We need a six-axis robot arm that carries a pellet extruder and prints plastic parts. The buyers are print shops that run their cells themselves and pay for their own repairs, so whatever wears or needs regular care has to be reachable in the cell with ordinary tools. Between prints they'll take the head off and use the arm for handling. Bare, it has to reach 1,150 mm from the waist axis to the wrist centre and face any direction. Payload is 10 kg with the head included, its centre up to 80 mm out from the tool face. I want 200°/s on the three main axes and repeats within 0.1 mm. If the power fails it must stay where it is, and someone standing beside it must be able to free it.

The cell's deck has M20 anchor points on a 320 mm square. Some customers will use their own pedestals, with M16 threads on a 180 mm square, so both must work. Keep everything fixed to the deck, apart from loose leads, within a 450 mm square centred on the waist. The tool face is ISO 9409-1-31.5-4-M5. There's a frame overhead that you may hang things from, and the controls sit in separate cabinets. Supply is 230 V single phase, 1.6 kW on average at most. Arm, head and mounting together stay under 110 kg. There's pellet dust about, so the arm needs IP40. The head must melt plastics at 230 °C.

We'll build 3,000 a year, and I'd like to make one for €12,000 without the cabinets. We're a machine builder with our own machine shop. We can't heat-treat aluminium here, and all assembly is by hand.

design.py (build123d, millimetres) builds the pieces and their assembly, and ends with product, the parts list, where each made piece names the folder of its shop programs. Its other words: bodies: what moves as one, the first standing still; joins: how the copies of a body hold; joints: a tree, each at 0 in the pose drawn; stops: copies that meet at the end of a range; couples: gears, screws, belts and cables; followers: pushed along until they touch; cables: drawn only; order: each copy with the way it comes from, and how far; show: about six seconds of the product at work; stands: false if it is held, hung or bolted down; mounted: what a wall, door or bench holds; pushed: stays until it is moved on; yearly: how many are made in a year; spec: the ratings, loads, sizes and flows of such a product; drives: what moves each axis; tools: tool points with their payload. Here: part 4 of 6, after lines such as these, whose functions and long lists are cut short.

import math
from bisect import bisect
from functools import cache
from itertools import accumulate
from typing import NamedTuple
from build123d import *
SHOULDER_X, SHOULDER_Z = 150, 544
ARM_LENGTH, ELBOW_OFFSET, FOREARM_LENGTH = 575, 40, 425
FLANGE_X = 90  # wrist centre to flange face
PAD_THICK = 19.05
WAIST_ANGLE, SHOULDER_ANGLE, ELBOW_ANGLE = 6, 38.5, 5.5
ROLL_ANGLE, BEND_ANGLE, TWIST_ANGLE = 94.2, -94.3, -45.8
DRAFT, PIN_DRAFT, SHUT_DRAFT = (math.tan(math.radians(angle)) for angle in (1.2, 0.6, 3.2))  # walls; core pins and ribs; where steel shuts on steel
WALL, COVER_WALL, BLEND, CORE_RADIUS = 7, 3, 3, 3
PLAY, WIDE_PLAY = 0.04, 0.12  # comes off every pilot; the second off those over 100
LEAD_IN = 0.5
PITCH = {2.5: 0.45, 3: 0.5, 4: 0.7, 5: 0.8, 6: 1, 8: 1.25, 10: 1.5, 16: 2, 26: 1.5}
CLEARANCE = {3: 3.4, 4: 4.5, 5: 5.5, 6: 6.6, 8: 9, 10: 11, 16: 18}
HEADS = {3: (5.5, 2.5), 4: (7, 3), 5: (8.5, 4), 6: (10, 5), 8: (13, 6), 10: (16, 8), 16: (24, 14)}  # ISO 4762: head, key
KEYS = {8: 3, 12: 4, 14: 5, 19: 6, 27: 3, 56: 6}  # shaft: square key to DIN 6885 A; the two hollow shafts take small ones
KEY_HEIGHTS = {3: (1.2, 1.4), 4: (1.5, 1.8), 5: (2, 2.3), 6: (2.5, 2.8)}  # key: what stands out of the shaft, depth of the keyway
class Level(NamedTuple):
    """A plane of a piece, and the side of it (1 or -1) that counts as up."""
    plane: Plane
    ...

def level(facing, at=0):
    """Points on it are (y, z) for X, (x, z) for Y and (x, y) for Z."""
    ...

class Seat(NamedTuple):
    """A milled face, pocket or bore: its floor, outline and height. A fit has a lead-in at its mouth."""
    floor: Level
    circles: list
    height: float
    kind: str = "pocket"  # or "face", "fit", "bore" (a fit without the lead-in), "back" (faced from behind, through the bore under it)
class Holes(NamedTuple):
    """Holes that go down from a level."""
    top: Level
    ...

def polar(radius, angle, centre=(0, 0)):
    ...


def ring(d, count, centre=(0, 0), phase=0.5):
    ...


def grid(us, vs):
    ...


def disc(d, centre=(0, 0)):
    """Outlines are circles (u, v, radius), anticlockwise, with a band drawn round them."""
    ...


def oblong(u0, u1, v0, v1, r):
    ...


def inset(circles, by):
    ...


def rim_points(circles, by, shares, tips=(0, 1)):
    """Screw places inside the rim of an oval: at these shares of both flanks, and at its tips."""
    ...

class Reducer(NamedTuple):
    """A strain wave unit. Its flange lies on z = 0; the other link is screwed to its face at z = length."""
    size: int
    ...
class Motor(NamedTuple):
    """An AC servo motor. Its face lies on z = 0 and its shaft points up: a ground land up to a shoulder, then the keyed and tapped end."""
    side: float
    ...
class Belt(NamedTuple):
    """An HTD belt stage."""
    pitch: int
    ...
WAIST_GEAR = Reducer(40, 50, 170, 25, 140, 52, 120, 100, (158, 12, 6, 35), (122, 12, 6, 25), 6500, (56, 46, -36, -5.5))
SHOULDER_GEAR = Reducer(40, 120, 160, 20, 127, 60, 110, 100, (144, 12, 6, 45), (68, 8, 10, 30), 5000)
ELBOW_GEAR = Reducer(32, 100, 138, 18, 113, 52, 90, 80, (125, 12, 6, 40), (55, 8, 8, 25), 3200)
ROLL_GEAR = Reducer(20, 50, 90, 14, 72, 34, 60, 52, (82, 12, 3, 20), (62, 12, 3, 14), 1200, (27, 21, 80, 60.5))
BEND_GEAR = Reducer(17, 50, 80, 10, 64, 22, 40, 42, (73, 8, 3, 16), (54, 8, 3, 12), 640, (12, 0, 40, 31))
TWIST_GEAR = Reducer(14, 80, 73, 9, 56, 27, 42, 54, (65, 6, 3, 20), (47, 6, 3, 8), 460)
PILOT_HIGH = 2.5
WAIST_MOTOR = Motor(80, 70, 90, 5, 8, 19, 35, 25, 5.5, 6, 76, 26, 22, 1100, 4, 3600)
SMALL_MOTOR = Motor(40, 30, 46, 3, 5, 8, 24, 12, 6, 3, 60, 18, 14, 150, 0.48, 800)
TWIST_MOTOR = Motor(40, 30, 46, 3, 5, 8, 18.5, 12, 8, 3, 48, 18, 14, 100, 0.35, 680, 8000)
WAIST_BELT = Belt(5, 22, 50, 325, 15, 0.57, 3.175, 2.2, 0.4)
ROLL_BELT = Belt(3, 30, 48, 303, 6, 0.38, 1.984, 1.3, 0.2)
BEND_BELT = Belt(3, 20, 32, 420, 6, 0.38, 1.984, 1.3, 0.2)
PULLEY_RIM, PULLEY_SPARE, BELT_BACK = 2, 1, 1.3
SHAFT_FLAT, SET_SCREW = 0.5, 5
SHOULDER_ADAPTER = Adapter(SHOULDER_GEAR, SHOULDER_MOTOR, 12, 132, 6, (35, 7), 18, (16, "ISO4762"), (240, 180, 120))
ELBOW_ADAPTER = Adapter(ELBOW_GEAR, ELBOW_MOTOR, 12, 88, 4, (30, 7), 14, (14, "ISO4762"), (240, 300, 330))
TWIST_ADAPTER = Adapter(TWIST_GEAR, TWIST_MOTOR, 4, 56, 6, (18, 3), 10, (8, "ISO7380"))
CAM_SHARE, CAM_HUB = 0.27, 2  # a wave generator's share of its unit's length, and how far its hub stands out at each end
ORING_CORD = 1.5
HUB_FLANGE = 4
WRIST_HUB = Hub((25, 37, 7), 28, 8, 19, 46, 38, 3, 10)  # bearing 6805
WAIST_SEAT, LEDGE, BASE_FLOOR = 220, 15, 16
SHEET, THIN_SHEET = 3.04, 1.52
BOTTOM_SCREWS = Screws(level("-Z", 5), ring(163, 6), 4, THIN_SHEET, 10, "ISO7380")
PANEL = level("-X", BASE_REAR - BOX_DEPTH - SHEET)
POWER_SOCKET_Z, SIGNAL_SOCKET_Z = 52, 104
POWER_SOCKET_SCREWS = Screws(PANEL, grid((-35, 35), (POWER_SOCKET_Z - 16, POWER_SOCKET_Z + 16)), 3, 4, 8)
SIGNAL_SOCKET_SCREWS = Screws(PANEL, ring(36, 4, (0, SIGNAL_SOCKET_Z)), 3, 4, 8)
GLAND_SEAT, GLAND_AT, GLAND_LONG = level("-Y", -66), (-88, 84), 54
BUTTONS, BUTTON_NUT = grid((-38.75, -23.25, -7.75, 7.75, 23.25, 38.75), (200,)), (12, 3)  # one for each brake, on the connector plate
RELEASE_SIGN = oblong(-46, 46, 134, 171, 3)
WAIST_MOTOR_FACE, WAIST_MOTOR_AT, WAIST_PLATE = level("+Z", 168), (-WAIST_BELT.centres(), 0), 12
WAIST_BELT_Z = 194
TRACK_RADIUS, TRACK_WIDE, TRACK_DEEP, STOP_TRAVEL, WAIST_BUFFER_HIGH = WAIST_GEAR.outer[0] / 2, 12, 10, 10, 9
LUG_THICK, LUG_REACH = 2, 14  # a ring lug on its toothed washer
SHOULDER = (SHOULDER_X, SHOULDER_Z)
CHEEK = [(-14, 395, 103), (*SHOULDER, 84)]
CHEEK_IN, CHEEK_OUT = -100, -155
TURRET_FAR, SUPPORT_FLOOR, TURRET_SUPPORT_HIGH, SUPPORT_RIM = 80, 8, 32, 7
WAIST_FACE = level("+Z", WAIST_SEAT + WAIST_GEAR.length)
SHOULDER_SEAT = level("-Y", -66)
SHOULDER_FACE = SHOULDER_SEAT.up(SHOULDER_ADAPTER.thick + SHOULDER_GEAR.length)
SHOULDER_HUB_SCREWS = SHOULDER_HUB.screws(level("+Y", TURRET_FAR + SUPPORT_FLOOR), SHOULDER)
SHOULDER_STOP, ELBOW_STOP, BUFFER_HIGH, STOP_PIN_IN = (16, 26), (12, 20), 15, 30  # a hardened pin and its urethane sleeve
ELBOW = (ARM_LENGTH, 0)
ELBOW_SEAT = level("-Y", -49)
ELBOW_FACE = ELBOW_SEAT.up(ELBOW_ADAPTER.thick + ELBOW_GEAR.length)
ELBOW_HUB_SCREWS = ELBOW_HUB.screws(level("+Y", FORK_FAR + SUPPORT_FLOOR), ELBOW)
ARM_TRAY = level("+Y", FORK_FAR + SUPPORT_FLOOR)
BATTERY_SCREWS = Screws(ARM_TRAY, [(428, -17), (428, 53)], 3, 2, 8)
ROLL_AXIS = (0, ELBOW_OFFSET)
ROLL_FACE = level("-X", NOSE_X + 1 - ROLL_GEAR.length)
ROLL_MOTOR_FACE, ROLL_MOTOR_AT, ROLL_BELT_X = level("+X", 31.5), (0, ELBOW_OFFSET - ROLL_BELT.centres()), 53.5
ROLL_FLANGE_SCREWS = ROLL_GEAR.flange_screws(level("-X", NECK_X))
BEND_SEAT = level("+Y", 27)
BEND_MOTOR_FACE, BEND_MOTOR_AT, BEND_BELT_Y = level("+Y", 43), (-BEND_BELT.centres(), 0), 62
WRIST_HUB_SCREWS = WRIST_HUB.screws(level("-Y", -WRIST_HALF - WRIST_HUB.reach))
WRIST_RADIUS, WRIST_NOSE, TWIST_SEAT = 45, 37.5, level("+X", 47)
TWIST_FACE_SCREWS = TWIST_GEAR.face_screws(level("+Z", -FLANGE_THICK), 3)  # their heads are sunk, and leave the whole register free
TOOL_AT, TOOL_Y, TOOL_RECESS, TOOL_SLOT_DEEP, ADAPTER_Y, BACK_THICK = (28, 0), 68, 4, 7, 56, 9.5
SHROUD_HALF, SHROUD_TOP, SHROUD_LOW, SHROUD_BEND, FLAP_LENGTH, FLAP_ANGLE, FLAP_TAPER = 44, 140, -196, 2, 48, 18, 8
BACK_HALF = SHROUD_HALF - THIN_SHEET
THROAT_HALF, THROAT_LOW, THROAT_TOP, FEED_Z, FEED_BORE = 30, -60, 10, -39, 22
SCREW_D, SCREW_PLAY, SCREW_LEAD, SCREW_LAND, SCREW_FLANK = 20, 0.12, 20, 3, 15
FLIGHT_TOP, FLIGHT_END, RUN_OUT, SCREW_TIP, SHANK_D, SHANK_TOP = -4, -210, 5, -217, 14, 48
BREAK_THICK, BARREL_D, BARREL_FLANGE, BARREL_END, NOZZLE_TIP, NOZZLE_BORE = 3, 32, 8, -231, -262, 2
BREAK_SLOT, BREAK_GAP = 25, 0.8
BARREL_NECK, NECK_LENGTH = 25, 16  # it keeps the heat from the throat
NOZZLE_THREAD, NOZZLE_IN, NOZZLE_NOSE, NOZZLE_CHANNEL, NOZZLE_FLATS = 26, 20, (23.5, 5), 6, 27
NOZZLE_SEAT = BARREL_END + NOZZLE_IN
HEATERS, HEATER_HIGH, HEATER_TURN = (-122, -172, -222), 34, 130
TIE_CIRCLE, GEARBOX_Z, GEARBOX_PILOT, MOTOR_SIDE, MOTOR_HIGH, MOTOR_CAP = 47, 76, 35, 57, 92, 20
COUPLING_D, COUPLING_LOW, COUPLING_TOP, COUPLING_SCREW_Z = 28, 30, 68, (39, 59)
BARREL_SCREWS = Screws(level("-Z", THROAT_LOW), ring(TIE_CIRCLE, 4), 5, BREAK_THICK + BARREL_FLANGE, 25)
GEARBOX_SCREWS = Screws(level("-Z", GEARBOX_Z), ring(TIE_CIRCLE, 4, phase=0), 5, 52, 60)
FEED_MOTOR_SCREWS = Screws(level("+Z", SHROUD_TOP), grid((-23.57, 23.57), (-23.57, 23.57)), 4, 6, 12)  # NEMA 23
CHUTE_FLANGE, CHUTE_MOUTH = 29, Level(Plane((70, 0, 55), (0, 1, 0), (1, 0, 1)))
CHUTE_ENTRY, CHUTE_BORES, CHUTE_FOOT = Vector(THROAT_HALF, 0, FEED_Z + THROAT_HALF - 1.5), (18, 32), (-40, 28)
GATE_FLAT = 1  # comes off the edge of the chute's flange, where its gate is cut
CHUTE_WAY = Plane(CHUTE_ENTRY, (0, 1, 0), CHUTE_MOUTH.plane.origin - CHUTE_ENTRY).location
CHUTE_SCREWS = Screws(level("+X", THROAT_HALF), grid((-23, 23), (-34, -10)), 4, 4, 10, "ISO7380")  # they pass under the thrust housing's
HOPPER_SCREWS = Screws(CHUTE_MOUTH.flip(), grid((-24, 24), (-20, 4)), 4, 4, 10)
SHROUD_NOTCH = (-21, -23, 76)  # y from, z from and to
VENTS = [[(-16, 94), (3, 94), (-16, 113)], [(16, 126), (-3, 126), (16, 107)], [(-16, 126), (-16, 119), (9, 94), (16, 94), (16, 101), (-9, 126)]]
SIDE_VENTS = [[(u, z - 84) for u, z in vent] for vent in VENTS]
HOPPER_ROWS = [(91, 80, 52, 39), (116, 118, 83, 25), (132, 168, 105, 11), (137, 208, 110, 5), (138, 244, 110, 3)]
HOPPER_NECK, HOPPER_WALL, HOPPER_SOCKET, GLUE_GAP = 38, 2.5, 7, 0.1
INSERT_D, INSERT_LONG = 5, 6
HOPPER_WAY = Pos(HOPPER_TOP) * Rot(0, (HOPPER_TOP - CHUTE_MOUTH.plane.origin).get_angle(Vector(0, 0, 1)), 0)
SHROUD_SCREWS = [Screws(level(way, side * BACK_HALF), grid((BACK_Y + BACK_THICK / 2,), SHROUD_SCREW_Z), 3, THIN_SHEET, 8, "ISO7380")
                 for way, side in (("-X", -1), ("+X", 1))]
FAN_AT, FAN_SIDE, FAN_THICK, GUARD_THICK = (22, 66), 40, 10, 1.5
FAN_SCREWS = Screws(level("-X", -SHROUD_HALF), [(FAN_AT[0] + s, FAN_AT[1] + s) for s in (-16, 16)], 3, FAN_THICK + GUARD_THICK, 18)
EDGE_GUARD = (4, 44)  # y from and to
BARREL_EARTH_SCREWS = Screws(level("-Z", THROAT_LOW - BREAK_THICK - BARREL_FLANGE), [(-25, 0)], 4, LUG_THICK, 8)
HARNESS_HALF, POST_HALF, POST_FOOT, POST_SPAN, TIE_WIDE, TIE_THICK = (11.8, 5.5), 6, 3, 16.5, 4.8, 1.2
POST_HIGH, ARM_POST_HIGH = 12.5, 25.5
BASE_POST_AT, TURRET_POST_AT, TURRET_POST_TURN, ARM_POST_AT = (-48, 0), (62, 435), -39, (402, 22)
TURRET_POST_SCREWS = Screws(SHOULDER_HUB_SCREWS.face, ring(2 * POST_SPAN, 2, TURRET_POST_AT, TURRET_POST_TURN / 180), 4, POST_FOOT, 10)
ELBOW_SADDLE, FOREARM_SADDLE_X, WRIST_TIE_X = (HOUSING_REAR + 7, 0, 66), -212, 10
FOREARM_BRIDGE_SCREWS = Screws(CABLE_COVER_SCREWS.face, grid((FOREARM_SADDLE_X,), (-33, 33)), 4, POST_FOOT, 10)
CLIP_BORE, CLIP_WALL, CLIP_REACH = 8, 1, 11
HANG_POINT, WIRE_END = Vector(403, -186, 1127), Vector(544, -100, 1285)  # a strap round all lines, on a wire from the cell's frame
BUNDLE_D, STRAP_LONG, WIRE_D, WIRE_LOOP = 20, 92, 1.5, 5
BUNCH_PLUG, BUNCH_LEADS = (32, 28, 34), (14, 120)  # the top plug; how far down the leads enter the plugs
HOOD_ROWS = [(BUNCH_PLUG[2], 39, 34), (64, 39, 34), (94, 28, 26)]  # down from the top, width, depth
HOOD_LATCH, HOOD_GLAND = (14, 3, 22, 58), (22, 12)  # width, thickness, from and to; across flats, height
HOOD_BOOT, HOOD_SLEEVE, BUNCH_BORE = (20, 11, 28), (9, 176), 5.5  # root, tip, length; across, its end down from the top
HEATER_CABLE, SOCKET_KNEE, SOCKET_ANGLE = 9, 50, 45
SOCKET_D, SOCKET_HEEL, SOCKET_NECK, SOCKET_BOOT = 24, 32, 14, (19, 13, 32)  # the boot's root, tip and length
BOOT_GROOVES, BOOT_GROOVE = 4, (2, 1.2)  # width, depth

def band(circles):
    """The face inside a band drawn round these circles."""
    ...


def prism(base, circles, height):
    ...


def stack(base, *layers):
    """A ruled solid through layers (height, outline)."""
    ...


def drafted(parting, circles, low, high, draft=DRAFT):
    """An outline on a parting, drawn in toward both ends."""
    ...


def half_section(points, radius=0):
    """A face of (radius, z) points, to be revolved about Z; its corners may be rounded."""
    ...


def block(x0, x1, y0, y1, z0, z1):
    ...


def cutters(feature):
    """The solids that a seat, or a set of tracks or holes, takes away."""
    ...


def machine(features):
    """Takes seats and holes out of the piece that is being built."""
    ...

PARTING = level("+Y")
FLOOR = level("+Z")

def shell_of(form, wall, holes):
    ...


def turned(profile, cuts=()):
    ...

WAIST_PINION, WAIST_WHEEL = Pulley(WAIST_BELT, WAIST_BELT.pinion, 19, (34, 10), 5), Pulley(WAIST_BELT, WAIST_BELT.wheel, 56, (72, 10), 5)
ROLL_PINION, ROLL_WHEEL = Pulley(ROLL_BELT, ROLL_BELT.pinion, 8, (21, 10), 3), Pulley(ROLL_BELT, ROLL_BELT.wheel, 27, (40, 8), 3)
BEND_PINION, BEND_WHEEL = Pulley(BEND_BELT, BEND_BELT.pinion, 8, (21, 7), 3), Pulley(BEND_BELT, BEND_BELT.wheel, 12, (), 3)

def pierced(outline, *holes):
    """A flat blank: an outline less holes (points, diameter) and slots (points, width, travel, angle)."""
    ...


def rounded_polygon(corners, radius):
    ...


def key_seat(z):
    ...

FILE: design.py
def heat_break_profile():
    return [(13.1, THROAT_LOW), (THROAT_HALF, THROAT_LOW), (THROAT_HALF, THROAT_LOW - BREAK_THICK), (13.1, THROAT_LOW - BREAK_THICK)]


def tie_holes(z, depth):
    return [Holes(FLOOR.up(z), BARREL_SCREWS.points, CLEARANCE[5], depth + 1)]


def heat_break_cuts():
    """Two slots leave a pad round each screw; only these touch the throat."""
    floor, half, end = FLOOR.up(THROAT_LOW - BREAK_GAP), BREAK_SLOT / 2, THROAT_HALF + 6
    return [Seat(floor, oblong(-end, end, -half, half, 5), BREAK_GAP), Seat(floor, oblong(-half, half, -end, end, 5), BREAK_GAP),
            *tie_holes(THROAT_LOW, BREAK_THICK)]


def make_heat_break():
    return turned(heat_break_profile(), heat_break_cuts())


def barrel_profile(neck=BARREL_NECK, stock=0):
    c, top, spigot, mouth = LEAD_IN, THROAT_LOW - BREAK_THICK, 13 - PLAY / 2 + stock, (NOZZLE_THREAD - PITCH[NOZZLE_THREAD]) / 2
    under, bore, r = top - BARREL_FLANGE, SCREW_D / 2, BARREL_D / 2
    return [(bore + c, THROAT_LOW + 3), (spigot - c - stock, THROAT_LOW + 3), (spigot, THROAT_LOW + 3 - c - stock),
            (spigot, top), (THROAT_HALF, top), (THROAT_HALF, under),
            *([(neck / 2, under), (neck / 2, under - NECK_LENGTH), (r, under - NECK_LENGTH)] if neck else [(r, under)]),
            (r, BARREL_END + c), (r - c, BARREL_END), (mouth, BARREL_END), (mouth, NOZZLE_SEAT), (bore, NOZZLE_SEAT), (bore, THROAT_LOW + 3 - c)]


def barrel_cuts():
    return [*tie_holes(THROAT_LOW - BREAK_THICK, BARREL_FLANGE),
            Holes(FLOOR.up(THROAT_LOW - BREAK_THICK), BARREL_EARTH_SCREWS.points, BARREL_EARTH_SCREWS.m, BARREL_FLANGE + 2, "tap"),
            Holes(level("-Z", BARREL_END), [(0, 0)], NOZZLE_THREAD, NOZZLE_IN - 2 * PITCH[NOZZLE_THREAD], "flat")]  # the nozzle's thread


def make_barrel():
    return turned(barrel_profile(), barrel_cuts())


def nozzle_profile():
    """Its nose seals on the barrel's seat, which keeps the melt out of the thread; the body stands 1 mm clear. A cone leads on from the bore."""
    r, (nose, long), channel = NOZZLE_THREAD / 2, NOZZLE_NOSE, NOZZLE_CHANNEL / 2
    relief, body, throat = nose / 2, BARREL_END - 1, NOZZLE_SEAT - SCREW_D / 2 + channel
    return [(SCREW_D / 2, NOZZLE_SEAT), (relief, NOZZLE_SEAT), (relief, NOZZLE_SEAT - long + r - relief), (r, NOZZLE_SEAT - long), (r, body + 3),
            (relief, body + 3), (relief, body), (15, body), (15, BARREL_END - 20), (2.5, NOZZLE_TIP), (NOZZLE_BORE / 2, NOZZLE_TIP),
            (NOZZLE_BORE / 2, throat), (channel, throat)]


def nozzle_cuts():
    flats = [Seat(level("-Z", BARREL_END - 6), oblong(-16, 16, *sorted((side * NOZZLE_FLATS / 2, side * 28)), 6), 20) for side in (-1, 1)]
    return [Holes(FLOOR.up(NOZZLE_SEAT), [(0, 0)], NOZZLE_CHANNEL, NOZZLE_SEAT - NOZZLE_TIP - 10), *flats]


def make_nozzle():
    return turned(nozzle_profile(), nozzle_cuts())


def shroud_facet(angle):
    """The outer face of the four-sided shroud that looks this way; its local y is up."""
    return Plane((*polar(SHROUD_HALF, angle), 0), (*polar(1, angle + 90), 0), (*polar(1, angle), 0))


FACET = 2 * (SHROUD_HALF - SHROUD_BEND - THIN_SHEET) * math.tan(math.radians(30))
FLAP_WIDTH = FACET - 4  # a relief parts the flaps


def make_shroud():
    outer = SHROUD_BEND + THIN_SHEET
    with BuildPart() as flap:
        with BuildSketch(Plane.XZ):
            with Locations((0, SHROUD_BEND + THIN_SHEET / 2)):
                Rectangle(FLAP_WIDTH, THIN_SHEET)
        revolve(axis=Axis.X, revolution_arc=FLAP_ANGLE)
        with BuildSketch(Plane.XY.rotated((FLAP_ANGLE, 0, 0)).offset(SHROUD_BEND)):
            half = FLAP_WIDTH / 2
            Polygon((-half, 0), (FLAP_TAPER - half, -FLAP_LENGTH), (half - FLAP_TAPER, -FLAP_LENGTH), (half, 0), align=None)
        extrude(amount=THIN_SHEET)
    corners = [(*polar(FACET, angle), outer) for angle in (210, 270, 330)] + [(side * (SHROUD_HALF - outer), 80, outer) for side in (1, -1)]
    section = band(corners) - band(inset(corners, THIN_SHEET))
    with BuildPart() as shroud:
        extrude(Plane.XY.offset(SHROUD_LOW) * section, amount=SHROUD_TOP - SHROUD_LOW, dir=(0, 0, 1))
        add([block(-60, 60, ADAPTER_Y, 100, -300, 300), block(40, 60, SHROUD_NOTCH[0], 70, *SHROUD_NOTCH[1:])], mode=Mode.SUBTRACT)
        add([shroud_facet(angle).location * Pos(0, SHROUD_LOW, -outer) * flap.part for angle in (180, 240, 300, 360)])
        with BuildSketch(shroud_facet(240)):
            for vent in VENTS:
                add(rounded_polygon(vent, 1))
        mirror(extrude(amount=-2 * THIN_SHEET, mode=Mode.SUBTRACT), Plane.YZ, mode=Mode.SUBTRACT)
        with BuildSketch(shroud_facet(180)):
            for vent in SIDE_VENTS:
                add(rounded_polygon(vent, 1))
        extrude(amount=-2 * THIN_SHEET, mode=Mode.SUBTRACT)
        machine([Holes(FAN_SCREWS.face, [FAN_AT], FAN_SIDE - 4, 2, "flat"), Holes(FAN_SCREWS.face, FAN_SCREWS.points, CLEARANCE[3], 2),
                 *(screws.clear() for screws in SHROUD_SCREWS)])
    return shroud.part


def on_chute(screws):
    """The chute has its bore along z, and its parting on x = 0."""
    return screws._replace(face=Level(Plane(CHUTE_WAY.inverse() * screws.face.plane.location), screws.face.way))


def chute_flange(screws, low, high):
    """It thins and narrows away from the parting."""
    side, thick = CHUTE_FLANGE, screws.grip + (screws.points[-1][0] - screws.m) * PIN_DRAFT
    with BuildPart() as flange:
        add(prism(screws.face, [(4 - side, low + 4.5, 4), (0, low + 4, 4), (side - 4, low + 4.5, 4), (side - 4, high - 4.5, 4), (0, high - 4, 4),
                                (4 - side, high - 4.5, 4)], thick + 1))
        for way in (-1, 1):
            split(bisect_by=Plane(screws.face.up(thick).at() * Rot(0, way * math.degrees(PIN_DRAFT), 0)), keep=Keep.BOTTOM)
    return flange.part


def chute_bore(wall=0):
    """Between the faces of both flanges."""
    length, (narrow, wide) = (CHUTE_MOUTH.plane.origin - CHUTE_ENTRY).length, CHUTE_BORES
    with BuildPart() as bore:
        add(stack(FLOOR, *((share * length, disc(narrow + share * (wide - narrow) + 2 * wall)) for share in (-0.4, 1.2))))
        for screws in (CHUTE_SCREWS, HOPPER_SCREWS):
            split(bisect_by=Plane(on_chute(screws).face.at()))
    return bore.part


def chute_body():
    with BuildPart() as chute:
        add(chute_bore(COVER_WALL))
        add([chute_flange(on_chute(CHUTE_SCREWS), *CHUTE_FOOT), chute_flange(on_chute(HOPPER_SCREWS), -CHUTE_FLANGE, CHUTE_FLANGE)])
        add(chute_bore(), mode=Mode.SUBTRACT)
        flat = chute.part.bounding_box().min.Y + GATE_FLAT
        for way in (-1, 1):
            split(bisect_by=Plane((0, flat, 0), z_dir=(way * DRAFT, 1, 0)))
    return chute.part


def chute_cuts():
    return [on_chute(screws).clear_from_behind() for screws in (CHUTE_SCREWS, HOPPER_SCREWS)]


def make_chute():
    with BuildPart() as chute:
        add(chute_body())
        machine(chute_cuts())
    return chute.part


def hopper_foot():
    return Level(Plane(HOPPER_WAY.inverse() * CHUTE_MOUTH.at()))


def horn_planes():
    return [Plane(HOPPER_WAY.inverse() * Pos(x, 0, z) * Rot(0, lean, 90)) for x, z, _, lean in HOPPER_ROWS]


def horn(wall=0, spare=0):
    """The middles of mouth and spigot lie on the z axis; the spigot runs on by spare."""
    neck = hopper_foot().up(HOPPER_SOCKET + 1)
    with BuildPart() as body:
        loft([neck.plane * band(disc(HOPPER_NECK - 2 * wall)), *(plane * band(disc(row[2] - 2 * wall)) for plane, row in zip(horn_planes(), HOPPER_ROWS))])
        add(prism(neck.flip(), disc(HOPPER_NECK - 2 * wall), HOPPER_SOCKET + 1 + spare))
    return body.part


def make_hopper():
    return shell_of(horn, HOPPER_WALL, [])


def make_hopper_flange():
    """The horn's spigot is glued into its socket, and its bosses are moulded round the inserts."""
    with BuildPart() as flange:
        add(drafted(FLOOR, oblong(-CHUTE_FLANGE, CHUTE_FLANGE, -CHUTE_FLANGE, CHUTE_FLANGE, 4), 0, COVER_WALL + 0.5))
        add([drafted(FLOOR, outline, 0, HOPPER_SOCKET) for outline in (disc(HOPPER_NECK + 6), *(disc(9.6, point) for point in HOPPER_SCREWS.points))])
        add(drafted(FLOOR.up(HOPPER_SOCKET).flip(), disc(HOPPER_NECK + GLUE_GAP), 0, HOPPER_SOCKET, -PIN_DRAFT), mode=Mode.SUBTRACT)
        machine([Holes(FLOOR.flip(), HOPPER_SCREWS.points, INSERT_D, INSERT_LONG, "flat"), HOPPER_SCREWS._replace(face=FLOOR).clear_from_behind(4)])
    return flange.part


# ================================================================ bought parts
def hexagon_socket(z, flats, depth):
    return Solid.extrude(Face(Wire.make_polygon([(*point, z) for point in ring(flats / math.cos(math.pi / 6), 6)])), (0, 0, -depth))


@cache
def make_screw(standard, m, length):
    head, key = HEADS[m]
    tip = [(m / 2, 0), (m / 2, 0.12 * m - length), (0.38 * m, -length), (0, -length)]
    top, key, crown = {"ISO4762": (m, key, [(0.45 * head, m), (head / 2, 0.9 * m), (head / 2, 0)]),
                       "ISO7380": (0.55 * m, 0.65 * m, [(0.4 * m, 0.55 * m), (0.86 * m, 0.22 * m), (0.95 * m, 0)]),
                       "ISO4026": (0, m / 2, [])}[standard]
    with BuildPart() as screw:
        revolve(half_section([(0, top), *crown, *tip]), Axis.Z)
        add(hexagon_socket(top, key, 0.45 * m), mode=Mode.SUBTRACT)
    return screw.part


@cache
def make_ring(bore, outside, width):
    return turned([(bore / 2, 0), (outside / 2, 0), (outside / 2, width), (bore / 2, width)])


@cache
def make_dowel(d, length):
    return turned([(0, 0), (0.4 * d, 0), (d / 2, 0.1 * d), (d / 2, length - 0.1 * d), (0.4 * d, length), (0, length)])


def make_wrist_cable_bush():
    r, end = WRIST_HUB.bore / 2, -WRIST_HUB.reach - WRIST_HUB.bearing[2]
    return turned([(r - 0.8, end), (r + 0.03, end), (r + 0.03, HUB_FLANGE), (r + 2, HUB_FLANGE), (r + 2, HUB_FLANGE + 1), (r, HUB_FLANGE + 1), (r - 0.8, HUB_FLANGE)])


@cache
def make_lock_nut(m):
    flats = HEADS[m][0]
    with BuildPart() as nut:
        add(hexagon_socket(0.8 * m, flats, 0.8 * m))
        add(stack(FLOOR, (0.8 * m, disc(0.945 * flats)), (m + 1, disc(0.8 * flats))))
        Hole(m / 2)
    return nut.part


def make_feed_key():
    with BuildPart() as key:
        add(cutters(key_seat(COUPLING_SCREW_Z[0])))
    return key.part


@cache
def make_earth_lug():
    with BuildPart() as lug:
        add(prism(FLOOR, [(0, 0, 4), (8, 0, 1.5)], LUG_THICK))
        add(prism(level("+X", 7), disc(3.6, (0, LUG_THICK)), LUG_REACH - 7))
        Hole(2.15)
    return lug.part


@cache
def make_cable_clip():
    """Its screw stands at the origin, and its loop toward +x."""
    r = CLIP_BORE / 2 + CLIP_WALL
    with BuildPart() as clip:
        add(prism(FLOOR, oblong(-4.5, CLIP_REACH + 1, -4.5, 4.5, 1), 2 * CLIP_WALL))
        add(prism(level("+Y", -4.5), disc(2 * r, (CLIP_REACH, r)), 9))
        add(prism(level("+Y", -5), disc(CLIP_BORE, (CLIP_REACH, r)), 10), mode=Mode.SUBTRACT)
        Hole(2.15)
    return clip.part


@cache
def make_cable_tie(half, high):
    """As drawn tight round the harness; the post's top is z = 0."""
    inside = [(0.1 - half, -2.9, 0.1), (half - 0.1, -2.9, 0.1), (half - 2, 2 * high - 2, 2), (2 - half, 2 * high - 2, 2)]
    with BuildPart() as tie:
        add(prism(level("+Y", -TIE_WIDE / 2), inset(inside, -TIE_THICK), TIE_WIDE))
        add(block(half + 0.6, half + 2.4, -3.5, 3.5, 1, 7))
        add(prism(level("+Y", -4), inset(inside, -0.04), 8), mode=Mode.SUBTRACT)
    return tie.part


@cache
def make_bundle_tie(apart, d):
    """As drawn tight round two lines side by side, or round one bundle; they run along z."""
    inside = [(x, 0, d / 2 - 0.1) for x in sorted({-apart / 2, apart / 2})]
    with BuildPart() as tie:
        add(prism(FLOOR.up(-1.8), inset(inside, -TIE_THICK), 3.6))
        add(block(-2.5, 2.5, d / 2 + 0.5, d / 2 + 5, -2.8, 2.8))
        add(prism(FLOOR.up(-3), inside, 6), mode=Mode.SUBTRACT)
    return tie.part


def make_wrist_tie():
    """As drawn tight round the twist motor and its two leads."""
    start, flank, corner = level("+X", WRIST_TIE_X - 1.8), TWIST_MOTOR.side / 2 - 0.5, 14.6
    upper = [(flank, corner, 0.5), (corner, flank, 0.5), (-corner, flank, 0.5), (-flank, corner, 0.5), (-flank - 2.3, 2, 2)]
    inside = upper + [(y, -z, r) for y, z, r in reversed(upper)]
    with BuildPart() as tie:
        add(prism(start, inset(inside, -TIE_THICK), 3.6))
        add(block(WRIST_TIE_X - 2.8, WRIST_TIE_X + 2.8, -2.5, 2.5, flank + 1, flank + 5.5))
        add(prism(start, inside, 3.6), mode=Mode.SUBTRACT)
    return tie.part


def make_edge_guard():
    start, length = level("+Y", EDGE_GUARD[0]), EDGE_GUARD[1] - EDGE_GUARD[0]
    with BuildPart() as guard:
        add(prism(start, oblong(-SHROUD_HALF - 1.2, 1.2 - BACK_HALF, SHROUD_TOP - 5, SHROUD_TOP + 1.5, 1), length))
        add(block(0.02 - SHROUD_HALF, -BACK_HALF - 0.02, *EDGE_GUARD, SHROUD_TOP - 6, SHROUD_TOP), mode=Mode.SUBTRACT)
    return guard.part


def make_insert():
    return turned([(2, 0), (INSERT_D / 2, 0), (INSERT_D / 2, -INSERT_LONG), (2, -INSERT_LONG)])


def make_bearing_ring(size, inner):
    bore, outside, width = size
    between = bore + 0.32 * (outside - bore)
    return make_ring(bore, between, width) if inner else make_ring(between + 0.1, outside, width)


def make_lip_seal(shaft, outside, width):
    r, rim = shaft / 2, outside / 2
    return turned([(rim, 0), (rim, width), (rim - 1, width), (rim - 1, 1.2), (r + 1.8, 1.2), (r + 1.2, width - 1), (r, width - 1.5),
                   (r, width - 2), (r + 0.8, 0)])


def make_o_ring(bore):
    with BuildPart() as o_ring:
        Torus((bore + ORING_CORD) / 2, ORING_CORD / 2)
    return o_ring.part


def make_buffer(stop):
    return make_ring(*stop, BUFFER_HIGH)


def make_stop_pin(stop):
    return make_dowel(stop[0], STOP_PIN_IN + BUFFER_HIGH)


def make_waist_buffer():
    return make_ring(0, TRACK_WIDE - PLAY, WAIST_BUFFER_HIGH)


def end_washer(motor):
    """Bore, outside and thickness."""
    return CLEARANCE[motor.end_thread], round(1.45 * motor.shaft), motor.end_thread / 2


def motor_frame(side, circle, m):
    """A motor's square section, with its corners relieved for the screws."""
    return pierced(band(oblong(-side / 2, side / 2, -side / 2, side / 2, 0.1 * side)),
                   *(([polar(circle / 2 + 5, angle)], HEADS[m][0] + 2, 10, angle) for angle in (45, 135, 225, 315)))


def flatted_shaft(d, z0, z1, flat_from, flat_to):
    with BuildPart() as shaft:
        add(prism(FLOOR.up(z0), disc(d), z1 - z0))
        add(block(round(d) / 2 - SHAFT_FLAT, d, -d, d, flat_from, flat_to), mode=Mode.SUBTRACT)
    return shaft.part


def keyed_end(d, shoulder, end):
    """A shaft's end with its key, which lies toward +x."""
    key, (low, high) = KEYS[d], sorted((shoulder, end))
    with BuildPart() as shaft:
        add(prism(FLOOR.up(low), disc(d - 0.02), high - low))
        add(prism(level("+X", d / 2 + KEY_HEIGHTS[key][0] - key), [(0, z, key / 2 - 0.01) for z in (low + key / 2 + 0.5, high - key / 2 - 0.5)], key))
    return shaft.part


@cache
def make_stator(motor):
    half, gap, bearing = motor.side / 2, 0.29 * motor.side, motor.shaft
    with BuildPart() as stator:
        extrude(motor_frame(motor.side, motor.circle, motor.m), amount=-motor.stator)
        add(prism(FLOOR.flip(), oblong(-half, half, -half, half, 0.13 * motor.side), motor.flange))
        add(prism(FLOOR, disc(motor.pilot - PLAY), PILOT_HIGH))
        revolve(half_section([(0, 3), (motor.land / 2 + 0.5, 3), (motor.land / 2 + 0.5, 0), (bearing, 0), (bearing, -motor.flange),
                              (gap + 0.4, -motor.flange), (gap + 0.4, motor.flange - motor.stator), (bearing, motor.flange - motor.stator),
                              (bearing, -motor.stator), (0, -motor.stator)]), Axis.Z, mode=Mode.SUBTRACT)
        machine([motor.screws(FLOOR, 0).clear()])
    return stator.part


def rotor_thread(motor):
    return Holes(FLOOR.up(motor.out), [(0, 0)], motor.end_thread, 2.5 * motor.end_thread, "flat")


@cache
def make_rotor(motor):
    with BuildPart() as rotor:
        add(prism(FLOOR.flip(), disc(motor.shaft - 0.02), motor.stator + motor.brake + motor.encoder - 5))
        add(prism(FLOOR.up(-motor.flange), disc(motor.land), motor.flange + motor.shoulder))
        add(keyed_end(motor.shaft, motor.shoulder, motor.out))
        machine([rotor_thread(motor)])
        add(prism(FLOOR.flip().up(motor.flange + 3), disc(0.58 * motor.side), motor.stator - 2 * motor.flange - 6))  # magnets
        add(prism(FLOOR.flip().up(motor.stator + 2), disc(0.7 * motor.side), 3))  # brake disc
        add(prism(FLOOR.flip().up(motor.stator + motor.brake + 5), disc(0.45 * motor.side), 1))  # code disc
    return rotor.part


@cache
def make_brake(motor):
    back = FLOOR.flip().up(motor.stator)
    with BuildPart() as brake:
        extrude(back.plane * motor_frame(motor.side, motor.circle, motor.m), amount=-motor.brake)
        add([prism(back, disc(0.7 * motor.side + 1), 5.2), prism(back, disc(motor.shaft + 2), motor.brake)], mode=Mode.SUBTRACT)
        with Locations(motor.plug(1), motor.plug(-1)):
            Box(10, 10, 10)
    return brake.part


@cache
def make_encoder(motor):
    r, top = motor.encoder_radius(), -motor.stator - motor.brake
    end = top - motor.encoder
    return turned([(r, top), (r, end + 2), (r - 2, end), (0, end), (0, end + 4), (r - 2, end + 4), (r - 2, top)])


def race(gear):
    """Radius, z and half size of the crossed rollers."""
    if gear.shaft:
        return gear.body / 2 + 0.05, (4 + gear.thick) / 2, gear.size / 10
    return 0.42 * gear.body, 0.7 * gear.length - 2, gear.size / 8


def make_rollers(gear, play=0):
    r, z, half = race(gear)
    return turned([(r - half - play, z), (r, z + half + play), (r + half + play, z), (r, z - half - play)])


def make_gear_flange(gear):
    """Belted units: the flexspline with the outer race and an end shield. The others: the circular spline with the outer race."""
    pitch, pilot, rim, body = 1.27 * gear.size, (gear.pilot - PLAY) / 2, gear.flange / 2, gear.body / 2
    lead = gear.size / 40  # a lead-in for the lip of a seal
    profile = [(pilot, -PILOT_HIGH), (pilot, 0), (rim, 0), (rim, gear.thick - 3 * lead), (rim - lead, gear.thick)]
    if gear.shaft:
        outside, bore, end, _ = gear.shaft
        hole = outside / 2 + 0.03 if end < 0 else max(bore / 2 - 1, 0)
        profile += [(body + 0.1, gear.thick), (body + 0.1, 3), (pitch, 3), (pitch, gear.length - 4), (pitch - 0.6, gear.length - 4), (pitch - 0.6, 3),
                    (hole, 3), (hole, -PILOT_HIGH)]
    else:
        r, z, half = race(gear)
        top, teeth = gear.length - (6.5 if gear.face_pilot > 2 * r else 2.5), CAM_SHARE * gear.length
        profile += [(body, gear.thick), (body, top), (r + 0.05, top), (r + 0.05, teeth), (pitch + 0.1, teeth), (pitch + 0.1, -PILOT_HIGH)]
    with BuildPart() as part:
        add(turned(profile, [gear.flange_screws(FLOOR).clear()]))
        add(make_rollers(gear), mode=Mode.SUBTRACT)
    return part.part


def gear_threads(gear):
    circle, count, m, _ = gear.inner
    return Holes(FLOOR.up(gear.length), ring(circle, count), m, {3: 7.5, 6: 15, 8: 12, 10: 15}[m] if gear.size > 14 else 5.5, "flat")


def make_gear_face(gear):
    """Belted units: the circular spline with the inner race and an end shield. The others: the flexspline cup with the inner race."""
    pitch, pilot, top = 1.27 * gear.size, (gear.face_pilot - PLAY) / 2, gear.length
    if gear.shaft:
        outside, bore, end, _ = gear.shaft
        hole = outside / 2 + 0.03 if end > 0 else bore / 2 - 1
        profile = [(hole, top + PILOT_HIGH), (pilot, top + PILOT_HIGH), (pilot, top), (gear.body / 2, top), (gear.body / 2, 4), (pitch + 1.5, 4),
                   (pitch + 1.5, 0.55 * top), (pitch + 0.1, 0.55 * top), (pitch + 0.1, top - 3), (hole, top - 3)]
    else:
        r, z, half = race(gear)
        step, floor = top - (6 if pilot > r else 2.5), z - half - 1.5
        profile = [(0, top), (pilot, top), (pilot, step), (r - 0.05, step), (r - 0.05, floor), (pitch, floor), (pitch, 0), (pitch - 0.6, 0),
                   (pitch - 0.6, floor), (0, floor)]
    with BuildPart() as part:
        add(turned(profile, [gear_threads(gear)]))
        add(make_rollers(gear, 0.05), mode=Mode.SUBTRACT)
    return part.part


def make_wave_generator(gear, motor=None):
    cam = 2.54 * gear.size - 1.3
    with BuildPart() as part:
        if gear.shaft:
            outside, bore, end, shoulder = gear.shaft
            inner, shield = (gear.length - 3.1, -3) if end < 0 else (3.1, gear.length + 3)
            for d, ends in ((outside - 0.02, (inner, shield)), (outside + 2, (shield, shoulder))):
                add(prism(FLOOR.up(min(ends)), disc(d), max(ends) - min(ends)))
            add(keyed_end(outside, shoulder, end))
            add(prism(FLOOR.up(0.55 * gear.length), disc(cam), 0.45 * gear.length - 4))
            if bore:
                add(prism(FLOOR.up(-100), disc(bore), 200), mode=Mode.SUBTRACT)
        else:
            key = KEYS[motor.shaft]
            add(prism(FLOOR, disc(cam), CAM_SHARE * gear.length))
            add(prism(FLOOR.up(-CAM_HUB), disc(2 * motor.shaft), CAM_SHARE * gear.length + 2 * CAM_HUB))
            add([prism(FLOOR.up(-5), disc(motor.shaft + 0.02), 45), block(0, motor.shaft / 2 + KEY_HEIGHTS[key][1], -key / 2, key / 2, -5, 40)], mode=Mode.SUBTRACT)
    return part.part

def make_belt(belt):
    """The wheel is at the origin and the pinion toward -x. Teeth are drawn on the free runs only"""
    pulleys = [(-belt.centres(), 0, belt.radius(belt.pinion) + 0.03), (0, 0, belt.radius(belt.wheel) + 0.03)]
    count = int(belt.centres() / belt.pitch)
    spare = 4 if belt.pitch == 5 else 5
    teeth = rim_points(pulleys, 0, [k / count for k in range(spare, count - spare + 1)], tips=())
    with BuildPart() as part:
        with BuildSketch():
            add(band(inset(pulleys, -BELT_BACK)))
            add(band(pulleys), mode=Mode.SUBTRACT)
            with Locations(*teeth):
                Circle(min(0.45 * belt.groove, 1.2))
        extrude(amount=belt.width / 2, both=True)
    return part.part


def make_power_socket():
    with BuildPart() as socket:
        add(prism(PANEL, oblong(-41, 41, POWER_SOCKET_Z - 22, POWER_SOCKET_Z + 22, 4), 4))
        add(prism(PANEL, oblong(-30, 30, POWER_SOCKET_Z - 21, POWER_SOCKET_Z + 21, 4), 24))
        add(prism(PANEL.flip(), oblong(-26, 26, POWER_SOCKET_Z - 16, POWER_SOCKET_Z + 16, 3), 12))
        add(prism(PANEL.up(10), oblong(-27, 27, POWER_SOCKET_Z - 18, POWER_SOCKET_Z + 18, 2), 14), mode=Mode.SUBTRACT)
        machine([POWER_SOCKET_SCREWS.clear()])
    return socket.part


def make_signal_socket():
    centre = (0, SIGNAL_SOCKET_Z)
    with BuildPart() as socket:
        add(prism(PANEL, oblong(-17, 17, SIGNAL_SOCKET_Z - 17, SIGNAL_SOCKET_Z + 17, 3), 4))
        add(prism(PANEL.up(-12), disc(22, centre), 32))
        add(prism(PANEL.up(8), disc(18, centre), 12), mode=Mode.SUBTRACT)
        machine([SIGNAL_SOCKET_SCREWS.clear()])
    return socket.part


def make_release_button():
    return turned([(0, -14), (4, -14), (4, -10), (5, -10), (5, 0), (6.5, 0), (6.5, 5), (5.2, 5), (5.2, 1.5), (4.2, 1.5), (4.2, 3.5), (0, 3.5)])


def make_release_sign():
    with BuildPart() as sign:
        add(prism(PANEL, RELEASE_SIGN, 0.5))
    return sign.part


def make_button_nut():
    flats, high = BUTTON_NUT
    with BuildPart() as nut:
        add(hexagon_socket(high, flats, high))
        Hole(5)
    return nut.part


def make_side_gland():
    """A round stem, the body's hexagon, and a domed cap nut."""
    with BuildPart() as gland:
        add(turned([(0, -8), (8, -8), (8, 0), (11, 0), (11, 28), (7, 30), (7, GLAND_LONG - 3), (4.5, GLAND_LONG), (0, GLAND_LONG)]))
        add([hexagon_socket(35, 19, 6), hexagon_socket(GLAND_LONG - 6, 16, 9)])
        Hole(3)
    return gland.part


def make_brake_plug():
    return turned([(0, 8), (3, 8), (3, 0), (4.5, 0), (7, 14), (7, 30), (7.5, 30), (7.5, 42), (6, 42), (6, 48), (0, 48)])


def make_battery():
    (x, z0), (_, z1) = BATTERY_SCREWS.points
    with BuildPart() as battery:
        add(prism(ARM_TRAY, [(x, z0, 4.5), (x, z1, 4.5)], BATTERY_SCREWS.grip))
        add(prism(ARM_TRAY, oblong(x - 8.5, x + 8.5, z0 + 7, z1 - 7, 3), 16))
        machine([BATTERY_SCREWS.clear()])
    return battery.part


def feed_gearbox_threads():
    return [Holes(screws.face, screws.points, screws.m, depth, "flat") for screws, depth in ((GEARBOX_SCREWS, 10), (FEED_MOTOR_SCREWS, 8))]


def make_feed_gearbox():
    with BuildPart() as gearbox:
        add(prism(FLOOR.up(GEARBOX_Z), disc(2 * THROAT_HALF), SHROUD_TOP - GEARBOX_Z))
        add(prism(FLOOR.up(SHROUD_TOP - 12), oblong(-30.5, 30.5, -30.5, 30.5, 4), 12))
        add(prism(FLOOR.up(GEARBOX_Z - PILOT_HIGH), disc(GEARBOX_PILOT - PLAY), PILOT_HIGH))
        r = SHANK_D / 2 + 0.03
        revolve(half_section([(0, GEARBOX_Z - 5), (r, GEARBOX_Z - 5), (r, GEARBOX_Z + 14), (19.05, GEARBOX_Z + 14), (19.05, SHROUD_TOP), (0, SHROUD_TOP)]),
                Axis.Z, mode=Mode.SUBTRACT)
        machine(feed_gearbox_threads())
    return gearbox.part


def make_feed_carrier():
    with BuildPart() as carrier:
        add(prism(FLOOR.up(SHANK_TOP + 1), disc(SHANK_D - 0.02), GEARBOX_Z + 19 - SHANK_TOP))
        add(cutters(key_seat(COUPLING_SCREW_Z[1])))
        add(prism(FLOOR.up(GEARBOX_Z + 14.05), disc(38), 24))
    return carrier.part


def make_feed_sun():
    with BuildPart() as sun:
        add(prism(FLOOR.up(GEARBOX_Z + 38.1), disc(20), 22))
        add(flatted_shaft(8.02, SHROUD_TOP - 18, SHROUD_TOP, 0, SHROUD_TOP), mode=Mode.SUBTRACT)
    return sun.part


def make_feed_motor():
    face, half = FEED_MOTOR_SCREWS.face, MOTOR_SIDE / 2
    with BuildPart() as motor:
        extrude(face.plane * motor_frame(MOTOR_SIDE, 2 * math.hypot(*FEED_MOTOR_SCREWS.points[0]), 5), amount=MOTOR_HIGH)
        add(prism(face, oblong(-half, half, -half, half, 4), FEED_MOTOR_SCREWS.grip))
        add(prism(face.flip(), disc(38.06), 1.6))
        add(block(4, 22, half, half + 9, SHROUD_TOP + 14, SHROUD_TOP + 36))  # sockets
        cap = face.up(MOTOR_HIGH - MOTOR_CAP)
        add(prism(cap, disc(90), 0.8) - prism(cap, oblong(0.5 - half, half - 0.5, 0.5 - half, half - 0.5, 4), 0.8), mode=Mode.SUBTRACT)  # seam of the cap
        with Locations(*(face.up(MOTOR_HIGH - 2).at(*point) for point in ring(49, 4))):  # the cap's screws
            add([make_ring(4.4, 5.6, 2), hexagon_socket(2, 2, 2)], mode=Mode.SUBTRACT)
        add([prism(face.up(-2), disc(8.06), 80), prism(face.up(10), disc(30.8), 56)], mode=Mode.SUBTRACT)
        machine([FEED_MOTOR_SCREWS.clear()])
    return motor.part


def make_feed_rotor():
    with BuildPart() as rotor:
        add(flatted_shaft(7.98, SHROUD_TOP - 17, SHROUD_TOP + 76, 0, SHROUD_TOP - 3))
        add(prism(FLOOR.up(SHROUD_TOP + 10.1), disc(30), 55.8))
    return rotor.part


@cache
def make_heater():
    with BuildPart() as heater:
        add(make_ring(BARREL_D, BARREL_D + 8, HEATER_HIGH))
        add(block(-28, -BARREL_D / 2 - 3, -6, 6, 4, HEATER_HIGH - 4))  # clamp and lead cap
    return heater.part


@cache
def make_water_fitting():
    return turned([(1.75, -6), (3, -6), (3, 0), (5.5, 0), (5.5, 16), (4.5, 16), (4.5, 19), (3, 19), (3, 4), (1.75, 4)])


def make_fan():
    face, (y, z), half = FAN_SCREWS.face, FAN_AT, FAN_SIDE / 2
    with BuildPart() as fan:
        add(prism(face, oblong(y - half, y + half, z - half, z + half, 4), FAN_THICK))
        add(prism(face, disc(FAN_SIDE - 3, FAN_AT), FAN_THICK), mode=Mode.SUBTRACT)
        add(prism(face.up(1), disc(18, FAN_AT), FAN_THICK - 1))
        add([prism(face.up(FAN_THICK - 2), [(*polar(7, a, FAN_AT), 0.9), (*polar(18.8, a + 25, FAN_AT), 0.9)], 2) for a in range(0, 360, 60)])
        machine([FAN_SCREWS.clear()])
    return fan.part


def make_fan_guard():
    face, (y, z), half = FAN_SCREWS.face.up(FAN_THICK), FAN_AT, FAN_SIDE / 2
    with BuildPart() as guard:
        add(prism(face, oblong(y - half, y + half, z - half, z + half, 4), GUARD_THICK))
        for outside, inside in ((37, 29), (26, 18), (15, 7)):
            add(prism(face, disc(outside, FAN_AT), GUARD_THICK), mode=Mode.SUBTRACT)
            add(prism(face, disc(inside, FAN_AT), GUARD_THICK))
        add([prism(face, [(*polar(r, a, FAN_AT), 0.8) for r in (-18.6, 18.6)], GUARD_THICK) for a in (0, 90)])
        machine([FAN_SCREWS.clear()])
    return guard.part


def make_line_plug():
    with BuildPart() as plug:
        add(stack(FLOOR, *((z, oblong(-w, w, -0.6 * w, 0.6 * w, 2)) for z, w in ((-37, 11), (-31, 11), (-29, 8), (-18, 12.5), (18, 12.5), (29, 8), (31, 11), (37, 11)))))
        add([prism(FLOOR.up(z), [(-3, 0, 3.2), (3, 0, 3.2)], 12) for z in (-37, 25)], mode=Mode.SUBTRACT)
    return plug.part


def bend_boot(root, tip, length):
    """A grooved cone that spreads a cable's bending where it leaves its plug."""
    wide, deep = BOOT_GROOVE
    points = [(0, 0), (root / 2, 0)]
    for k in range(1, BOOT_GROOVES + 1):
        share = k / (BOOT_GROOVES + 1)
        r, z = (root + (tip - root) * share) / 2, length * share
        points += [(r, z - wide / 2), (r - deep, z - wide / 2), (r - deep, z + wide / 2), (r, z + wide / 2)]
    return Solid.revolve(half_section([*points, (tip / 2, length), (0, length)]), 360, Axis.Z)


def make_heater_plug():
    """The head's leads are clamped in the gland of the plug, whose ring is screwed to the socket. The live side has the shrouded contacts."""
    r = SOCKET_D / 2
    with BuildPart() as plug:
        add(turned([(0, -SOCKET_KNEE), (8, -SOCKET_KNEE), (8, -14), (9.5, -14), (9.5, -4), (11, -4), (11, 6), (9.5, 6), (9.5, 15), (7, 27),
                    (4.5, 27), (4.5, 17), (0, 17)]))
        add(hexagon_socket(22, 18, 6))  # gland nut
        with Locations(SOCKET_WAY):
            add(turned([(0, -SOCKET_HEEL), (r / 2, -SOCKET_HEEL), (r, -SOCKET_NECK), (r, SOCKET_NECK), (0, SOCKET_NECK)]))
        with Locations(SOCKET_WAY * Pos(0, 0, SOCKET_NECK)):
            add(bend_boot(*SOCKET_BOOT))
            add(prism(FLOOR, disc(HEATER_CABLE), SOCKET_BOOT[2]), mode=Mode.SUBTRACT)
    return plug.part


def make_sensor_plug():
    poles = (-10, 0, 10)
    with BuildPart() as plug:
        add([prism(FLOOR.up(-17), oblong(-7, 7, y - 4.2, y + 4.2, 2), 34) for y in poles])
        add(prism(FLOOR.up(-5), oblong(-6, 6, -12, 12, 1.5), 10))
        with Locations(*(level("+X", 6).at(*point) for point in grid(poles, (-9, 9)))):  # the screws' turrets
            add(make_ring(4.4, 7, 9))
        add([prism(FLOOR.up(z), disc(6), 6) for z in (-17, 11)], mode=Mode.SUBTRACT)
    return plug.part


def make_plug_bunch():
    """The thermocouples' three plugs sit in one housing, and their sockets in a hood that two latches hold to it. Each half clamps its leads."""
    (wide, deep, high), (sleeve, end), (flats, nut), foot = BUNCH_PLUG, HOOD_SLEEVE, HOOD_GLAND, HOOD_ROWS[-1][0]
    latch, thick, *span = HOOD_LATCH
    outline = oblong(-wide / 2, wide / 2, -deep / 2, deep / 2, 3)
    with BuildPart() as bunch:
        add(prism(FLOOR, outline, high))
        add(stack(FLOOR, *((down, oblong(-w / 2, w / 2, -d / 2, d / 2, 5)) for down, w, d in HOOD_ROWS)))
        with PolarLocations(0, 2):
            add(block(wide / 2, HOOD_ROWS[0][1] / 2 + thick, -latch / 2, latch / 2, *span))
        add(hexagon_socket(foot + nut, flats, nut))  # gland nut
        with Locations((0, 0, foot + nut)):
            add([bend_boot(*HOOD_BOOT), prism(FLOOR, disc(sleeve), end - foot - nut)])
        add(prism(FLOOR, inset(outline, 2), 5), mode=Mode.SUBTRACT)
        add(hexagon_socket(5, 13, 5))  # the top plug's gland nut
        add([prism(FLOOR.up(top), disc(BUNCH_BORE), low - top) for top, low in ((0, BUNCH_LEADS[0]), (BUNCH_LEADS[1], end))], mode=Mode.SUBTRACT)
    return bunch.part


def make_hanger_strap():
    """Drawn tight round the lines; its long tail ends in an eye."""
    start = level("+X", -TIE_WIDE / 2)
    with BuildPart() as strap:
        add([prism(start, outline, TIE_WIDE) for outline in (disc(BUNDLE_D + 2 * TIE_THICK), disc(6, (0, STRAP_LONG)))])
        add(block(-TIE_WIDE / 2, TIE_WIDE / 2, -TIE_THICK, TIE_THICK, 0, STRAP_LONG))
        add(block(-3.5, 3.5, -3, 3, 0, BUNDLE_D / 2 + 7))
        add([prism(start.up(-2), outline, TIE_WIDE + 4) for outline in (disc(BUNDLE_D), disc(3.4, (0, STRAP_LONG)))], mode=Mode.SUBTRACT)
    return strap.part


def make_hanger_wire():
    low, high = STRAP_LONG + WIRE_LOOP + 0.25, (WIRE_END - HANG_POINT).length
    with BuildPart() as wire:
        with Locations(*(PARTING.at(0, z) for z in (low, high))):
            Torus(WIRE_LOOP, WIRE_D / 2)
        add(prism(FLOOR.up(low + WIRE_LOOP + 2), disc(WIRE_D), high - low - 2 * WIRE_LOOP - 4))
        add([prism(FLOOR.up(z), disc(4), 7) for z in (low + WIRE_LOOP - 1.5, high - WIRE_LOOP - 5.5)])  # ferrules
    return wire.part


def make_supply_plug():
    with BuildPart() as plug:
        add(prism(FLOOR, oblong(-70, 0, -30, 30, 6), 44))
        chamfer(plug.faces().sort_by(Axis.Z)[-1].edges(), 3)
    return plug.part


# ================================================================ where everything stands
BASE = Pos(0, 0, PAD_THICK)
TURRET = BASE * Rot(0, 0, WAIST_ANGLE)
ARM = TURRET * Pos(SHOULDER_X, 0, SHOULDER_Z) * Rot(0, SHOULDER_ANGLE - 90, 0)
HOUSING = ARM * Pos(ARM_LENGTH, 0, 0) * Rot(0, ELBOW_ANGLE + 90, 0)
FOREARM = HOUSING * Pos(FOREARM_LENGTH, 0, ELBOW_OFFSET) * Rot(ROLL_ANGLE, 0, 0)
WRIST = FOREARM * Rot(0, BEND_ANGLE, 0)
FLANGE = WRIST * Rot(TWIST_ANGLE, 0, 0) * level("+X", FLANGE_X).at()
HEAD = FLANGE * level("-Y", TOOL_Y).at(*TOOL_AT).inverse()
FRAMES = {"base": BASE, "turret": TURRET, "upper arm": ARM, "elbow housing": HOUSING, "forearm": FOREARM, "wrist": WRIST, "head": HEAD}
OVER = Rot(180, 0, 0)
CHEEK_MIDDLE = Plane((SHOULDER_X, (CHEEK_OUT + TURRET_FAR + TURRET_SUPPORT_HIGH) / 2, SHOULDER_Z), (SHOULDER_X - CHEEK[0][0], 0, SHOULDER_Z - CHEEK[0][1]), (0, 1, 0))
OTHER_CHEEK = CHEEK_MIDDLE.location * OVER * CHEEK_MIDDLE.location.inverse()


class Drive(NamedTuple):
    """One axis: its reducer and motor, each with the body that carries it and its place."""
    gear: Reducer
    flange_on: str
    flange: Location
    face_on: str
    face: Location
    motor: Motor
    motor_on: str
    place: Location
    belt: Belt = None


def gear_place(face, gear, centre=(0, 0)):
    return face.up(-gear.length).at(*centre)


def on_adapter(adapter, body, seat, other, face):
    flange = FRAMES[body] * seat.up(adapter.thick).at()
    return Drive(adapter.gear, body, flange, other, face, adapter.motor, body, flange * Pos(0, 0, -adapter.thick - adapter.boss) * Rot(0, 0, 180))


WAIST = Drive(WAIST_GEAR, "base", BASE * Pos(0, 0, WAIST_SEAT), "turret", TURRET * gear_place(WAIST_FACE, WAIST_GEAR),
              WAIST_MOTOR, "base", BASE * WAIST_MOTOR_FACE.at(*WAIST_MOTOR_AT) * Rot(0, 0, 180), WAIST_BELT)
LIFT = on_adapter(SHOULDER_ADAPTER, "upper arm", SHOULDER_SEAT, "turret", TURRET * gear_place(SHOULDER_FACE, SHOULDER_GEAR, SHOULDER))
FOLD = on_adapter(ELBOW_ADAPTER, "elbow housing", ELBOW_SEAT, "upper arm", ARM * gear_place(ELBOW_FACE, ELBOW_GEAR, ELBOW))
ROLL = Drive(ROLL_GEAR, "forearm", FOREARM * ROLL_FLANGE_SCREWS.face.at(), "elbow housing", HOUSING * gear_place(ROLL_FACE, ROLL_GEAR, ROLL_AXIS),
             SMALL_MOTOR, "elbow housing", HOUSING * ROLL_MOTOR_FACE.at(*ROLL_MOTOR_AT), ROLL_BELT)
BEND = Drive(BEND_GEAR, "wrist", WRIST * BEND_SEAT.at(), "forearm", FOREARM * BEND_SEAT.at(),
             SMALL_MOTOR, "forearm", FOREARM * BEND_MOTOR_FACE.at(*BEND_MOTOR_AT) * Rot(0, 0, 180), BEND_BELT)
TWIST = on_adapter(TWIST_ADAPTER, "wrist", TWIST_SEAT, "head", FLANGE * gear_place(TWIST_FACE_SCREWS.face, TWIST_GEAR))
DRIVES = {"waist": WAIST, "shoulder": LIFT, "elbow": FOLD, "roll": ROLL, "bend": BEND, "twist": TWIST}

WAIST_PULLEYS = [BASE * Pos(*WAIST_MOTOR_AT, WAIST_BELT_Z) * Rot(0, 0, 180), BASE * Pos(0, 0, WAIST_BELT_Z) * OVER]
ROLL_PULLEYS = [HOUSING * level("+X", ROLL_BELT_X).at(*ROLL_MOTOR_AT), FOREARM * level("-X", ROLL_BELT_X - FOREARM_LENGTH).at()]
BEND_PULLEYS = [FOREARM * level("+Y", BEND_BELT_Y).at(*BEND_MOTOR_AT) * Rot(0, 0, 180), WRIST * level("-Y", BEND_BELT_Y).at()]
SET_SCREWS = [place * level("+X", pulley.key()[1] + SET_SCREW).at(0, pulley.screw_z())
              for place, pulley in zip(WAIST_PULLEYS + ROLL_PULLEYS + BEND_PULLEYS, (WAIST_PINION, WAIST_WHEEL, ROLL_PINION, ROLL_WHEEL, BEND_PINION, BEND_WHEEL))]
SHOULDER_JOURNAL = TURRET * SHOULDER_HUB_SCREWS.face.at(*SHOULDER)
ELBOW_JOURNAL = ARM * ELBOW_HUB_SCREWS.face.at(*ELBOW)
WRIST_JOURNAL = FOREARM * WRIST_HUB_SCREWS.face.at()
FEED = HEAD * Rot(0, 0, 225)
LINE_PLUG = BASE * Plane((516, -163, 945), (0.82, 0, 0.57), (0.57, 0, -0.82)).location
HEATER_PLUG = BASE * Plane((461, -165, 832), (0.82, 0, 0.57), (0.57, 0, -0.82)).location
SOCKET_WAY = Pos(0, 0, -SOCKET_KNEE) * Rot(0, 180 - SOCKET_ANGLE, 0)  # in the heater plug; the cable leaves along z
PLUG_BUNCH = BASE * Pos(400, -176, 1032) * OVER
SENSOR_PLUG = BASE * Plane((393, -178, 829), (0, -1, 0), (-0.4, 0, -0.9)).location
HANGER = Plane(HANG_POINT, (WIRE_END - HANG_POINT).cross(Vector(0.1, -1, 0.45)), WIRE_END - HANG_POINT).location  # the lines run along x
BRAKE_PLUG = Plane((-222, -300, 7.5), (0, 0, 1), (0, -1, 0)).location
PLUGS = {"line plug": LINE_PLUG, "heater plug": HEATER_PLUG, "sensor plug": SENSOR_PLUG, "plug bunch": PLUG_BUNCH}
SUPPLY_PLUG = Pos(-520, -190, 0)
POSTS = [BASE * BOTTOM_SCREWS.face.flip().at(*BASE_POST_AT) * Rot(0, 0, 90),
         TURRET * TURRET_POST_SCREWS.face.at(*TURRET_POST_AT) * Rot(0, 0, -TURRET_POST_TURN), ARM * ARM_TRAY.at(*ARM_POST_AT) * Rot(0, 0, 90)]
TIES = [post * Pos(0, 0, high) for post, high in zip(POSTS, (POST_HIGH, POST_HIGH, ARM_POST_HIGH))]
TIES += [HOUSING * Pos(*ELBOW_SADDLE) * Rot(0, 0, 90), FOREARM * FOREARM_BRIDGE_SCREWS.face.up(POST_FOOT).at(FOREARM_SADDLE_X) * Rot(0, 0, 90)]
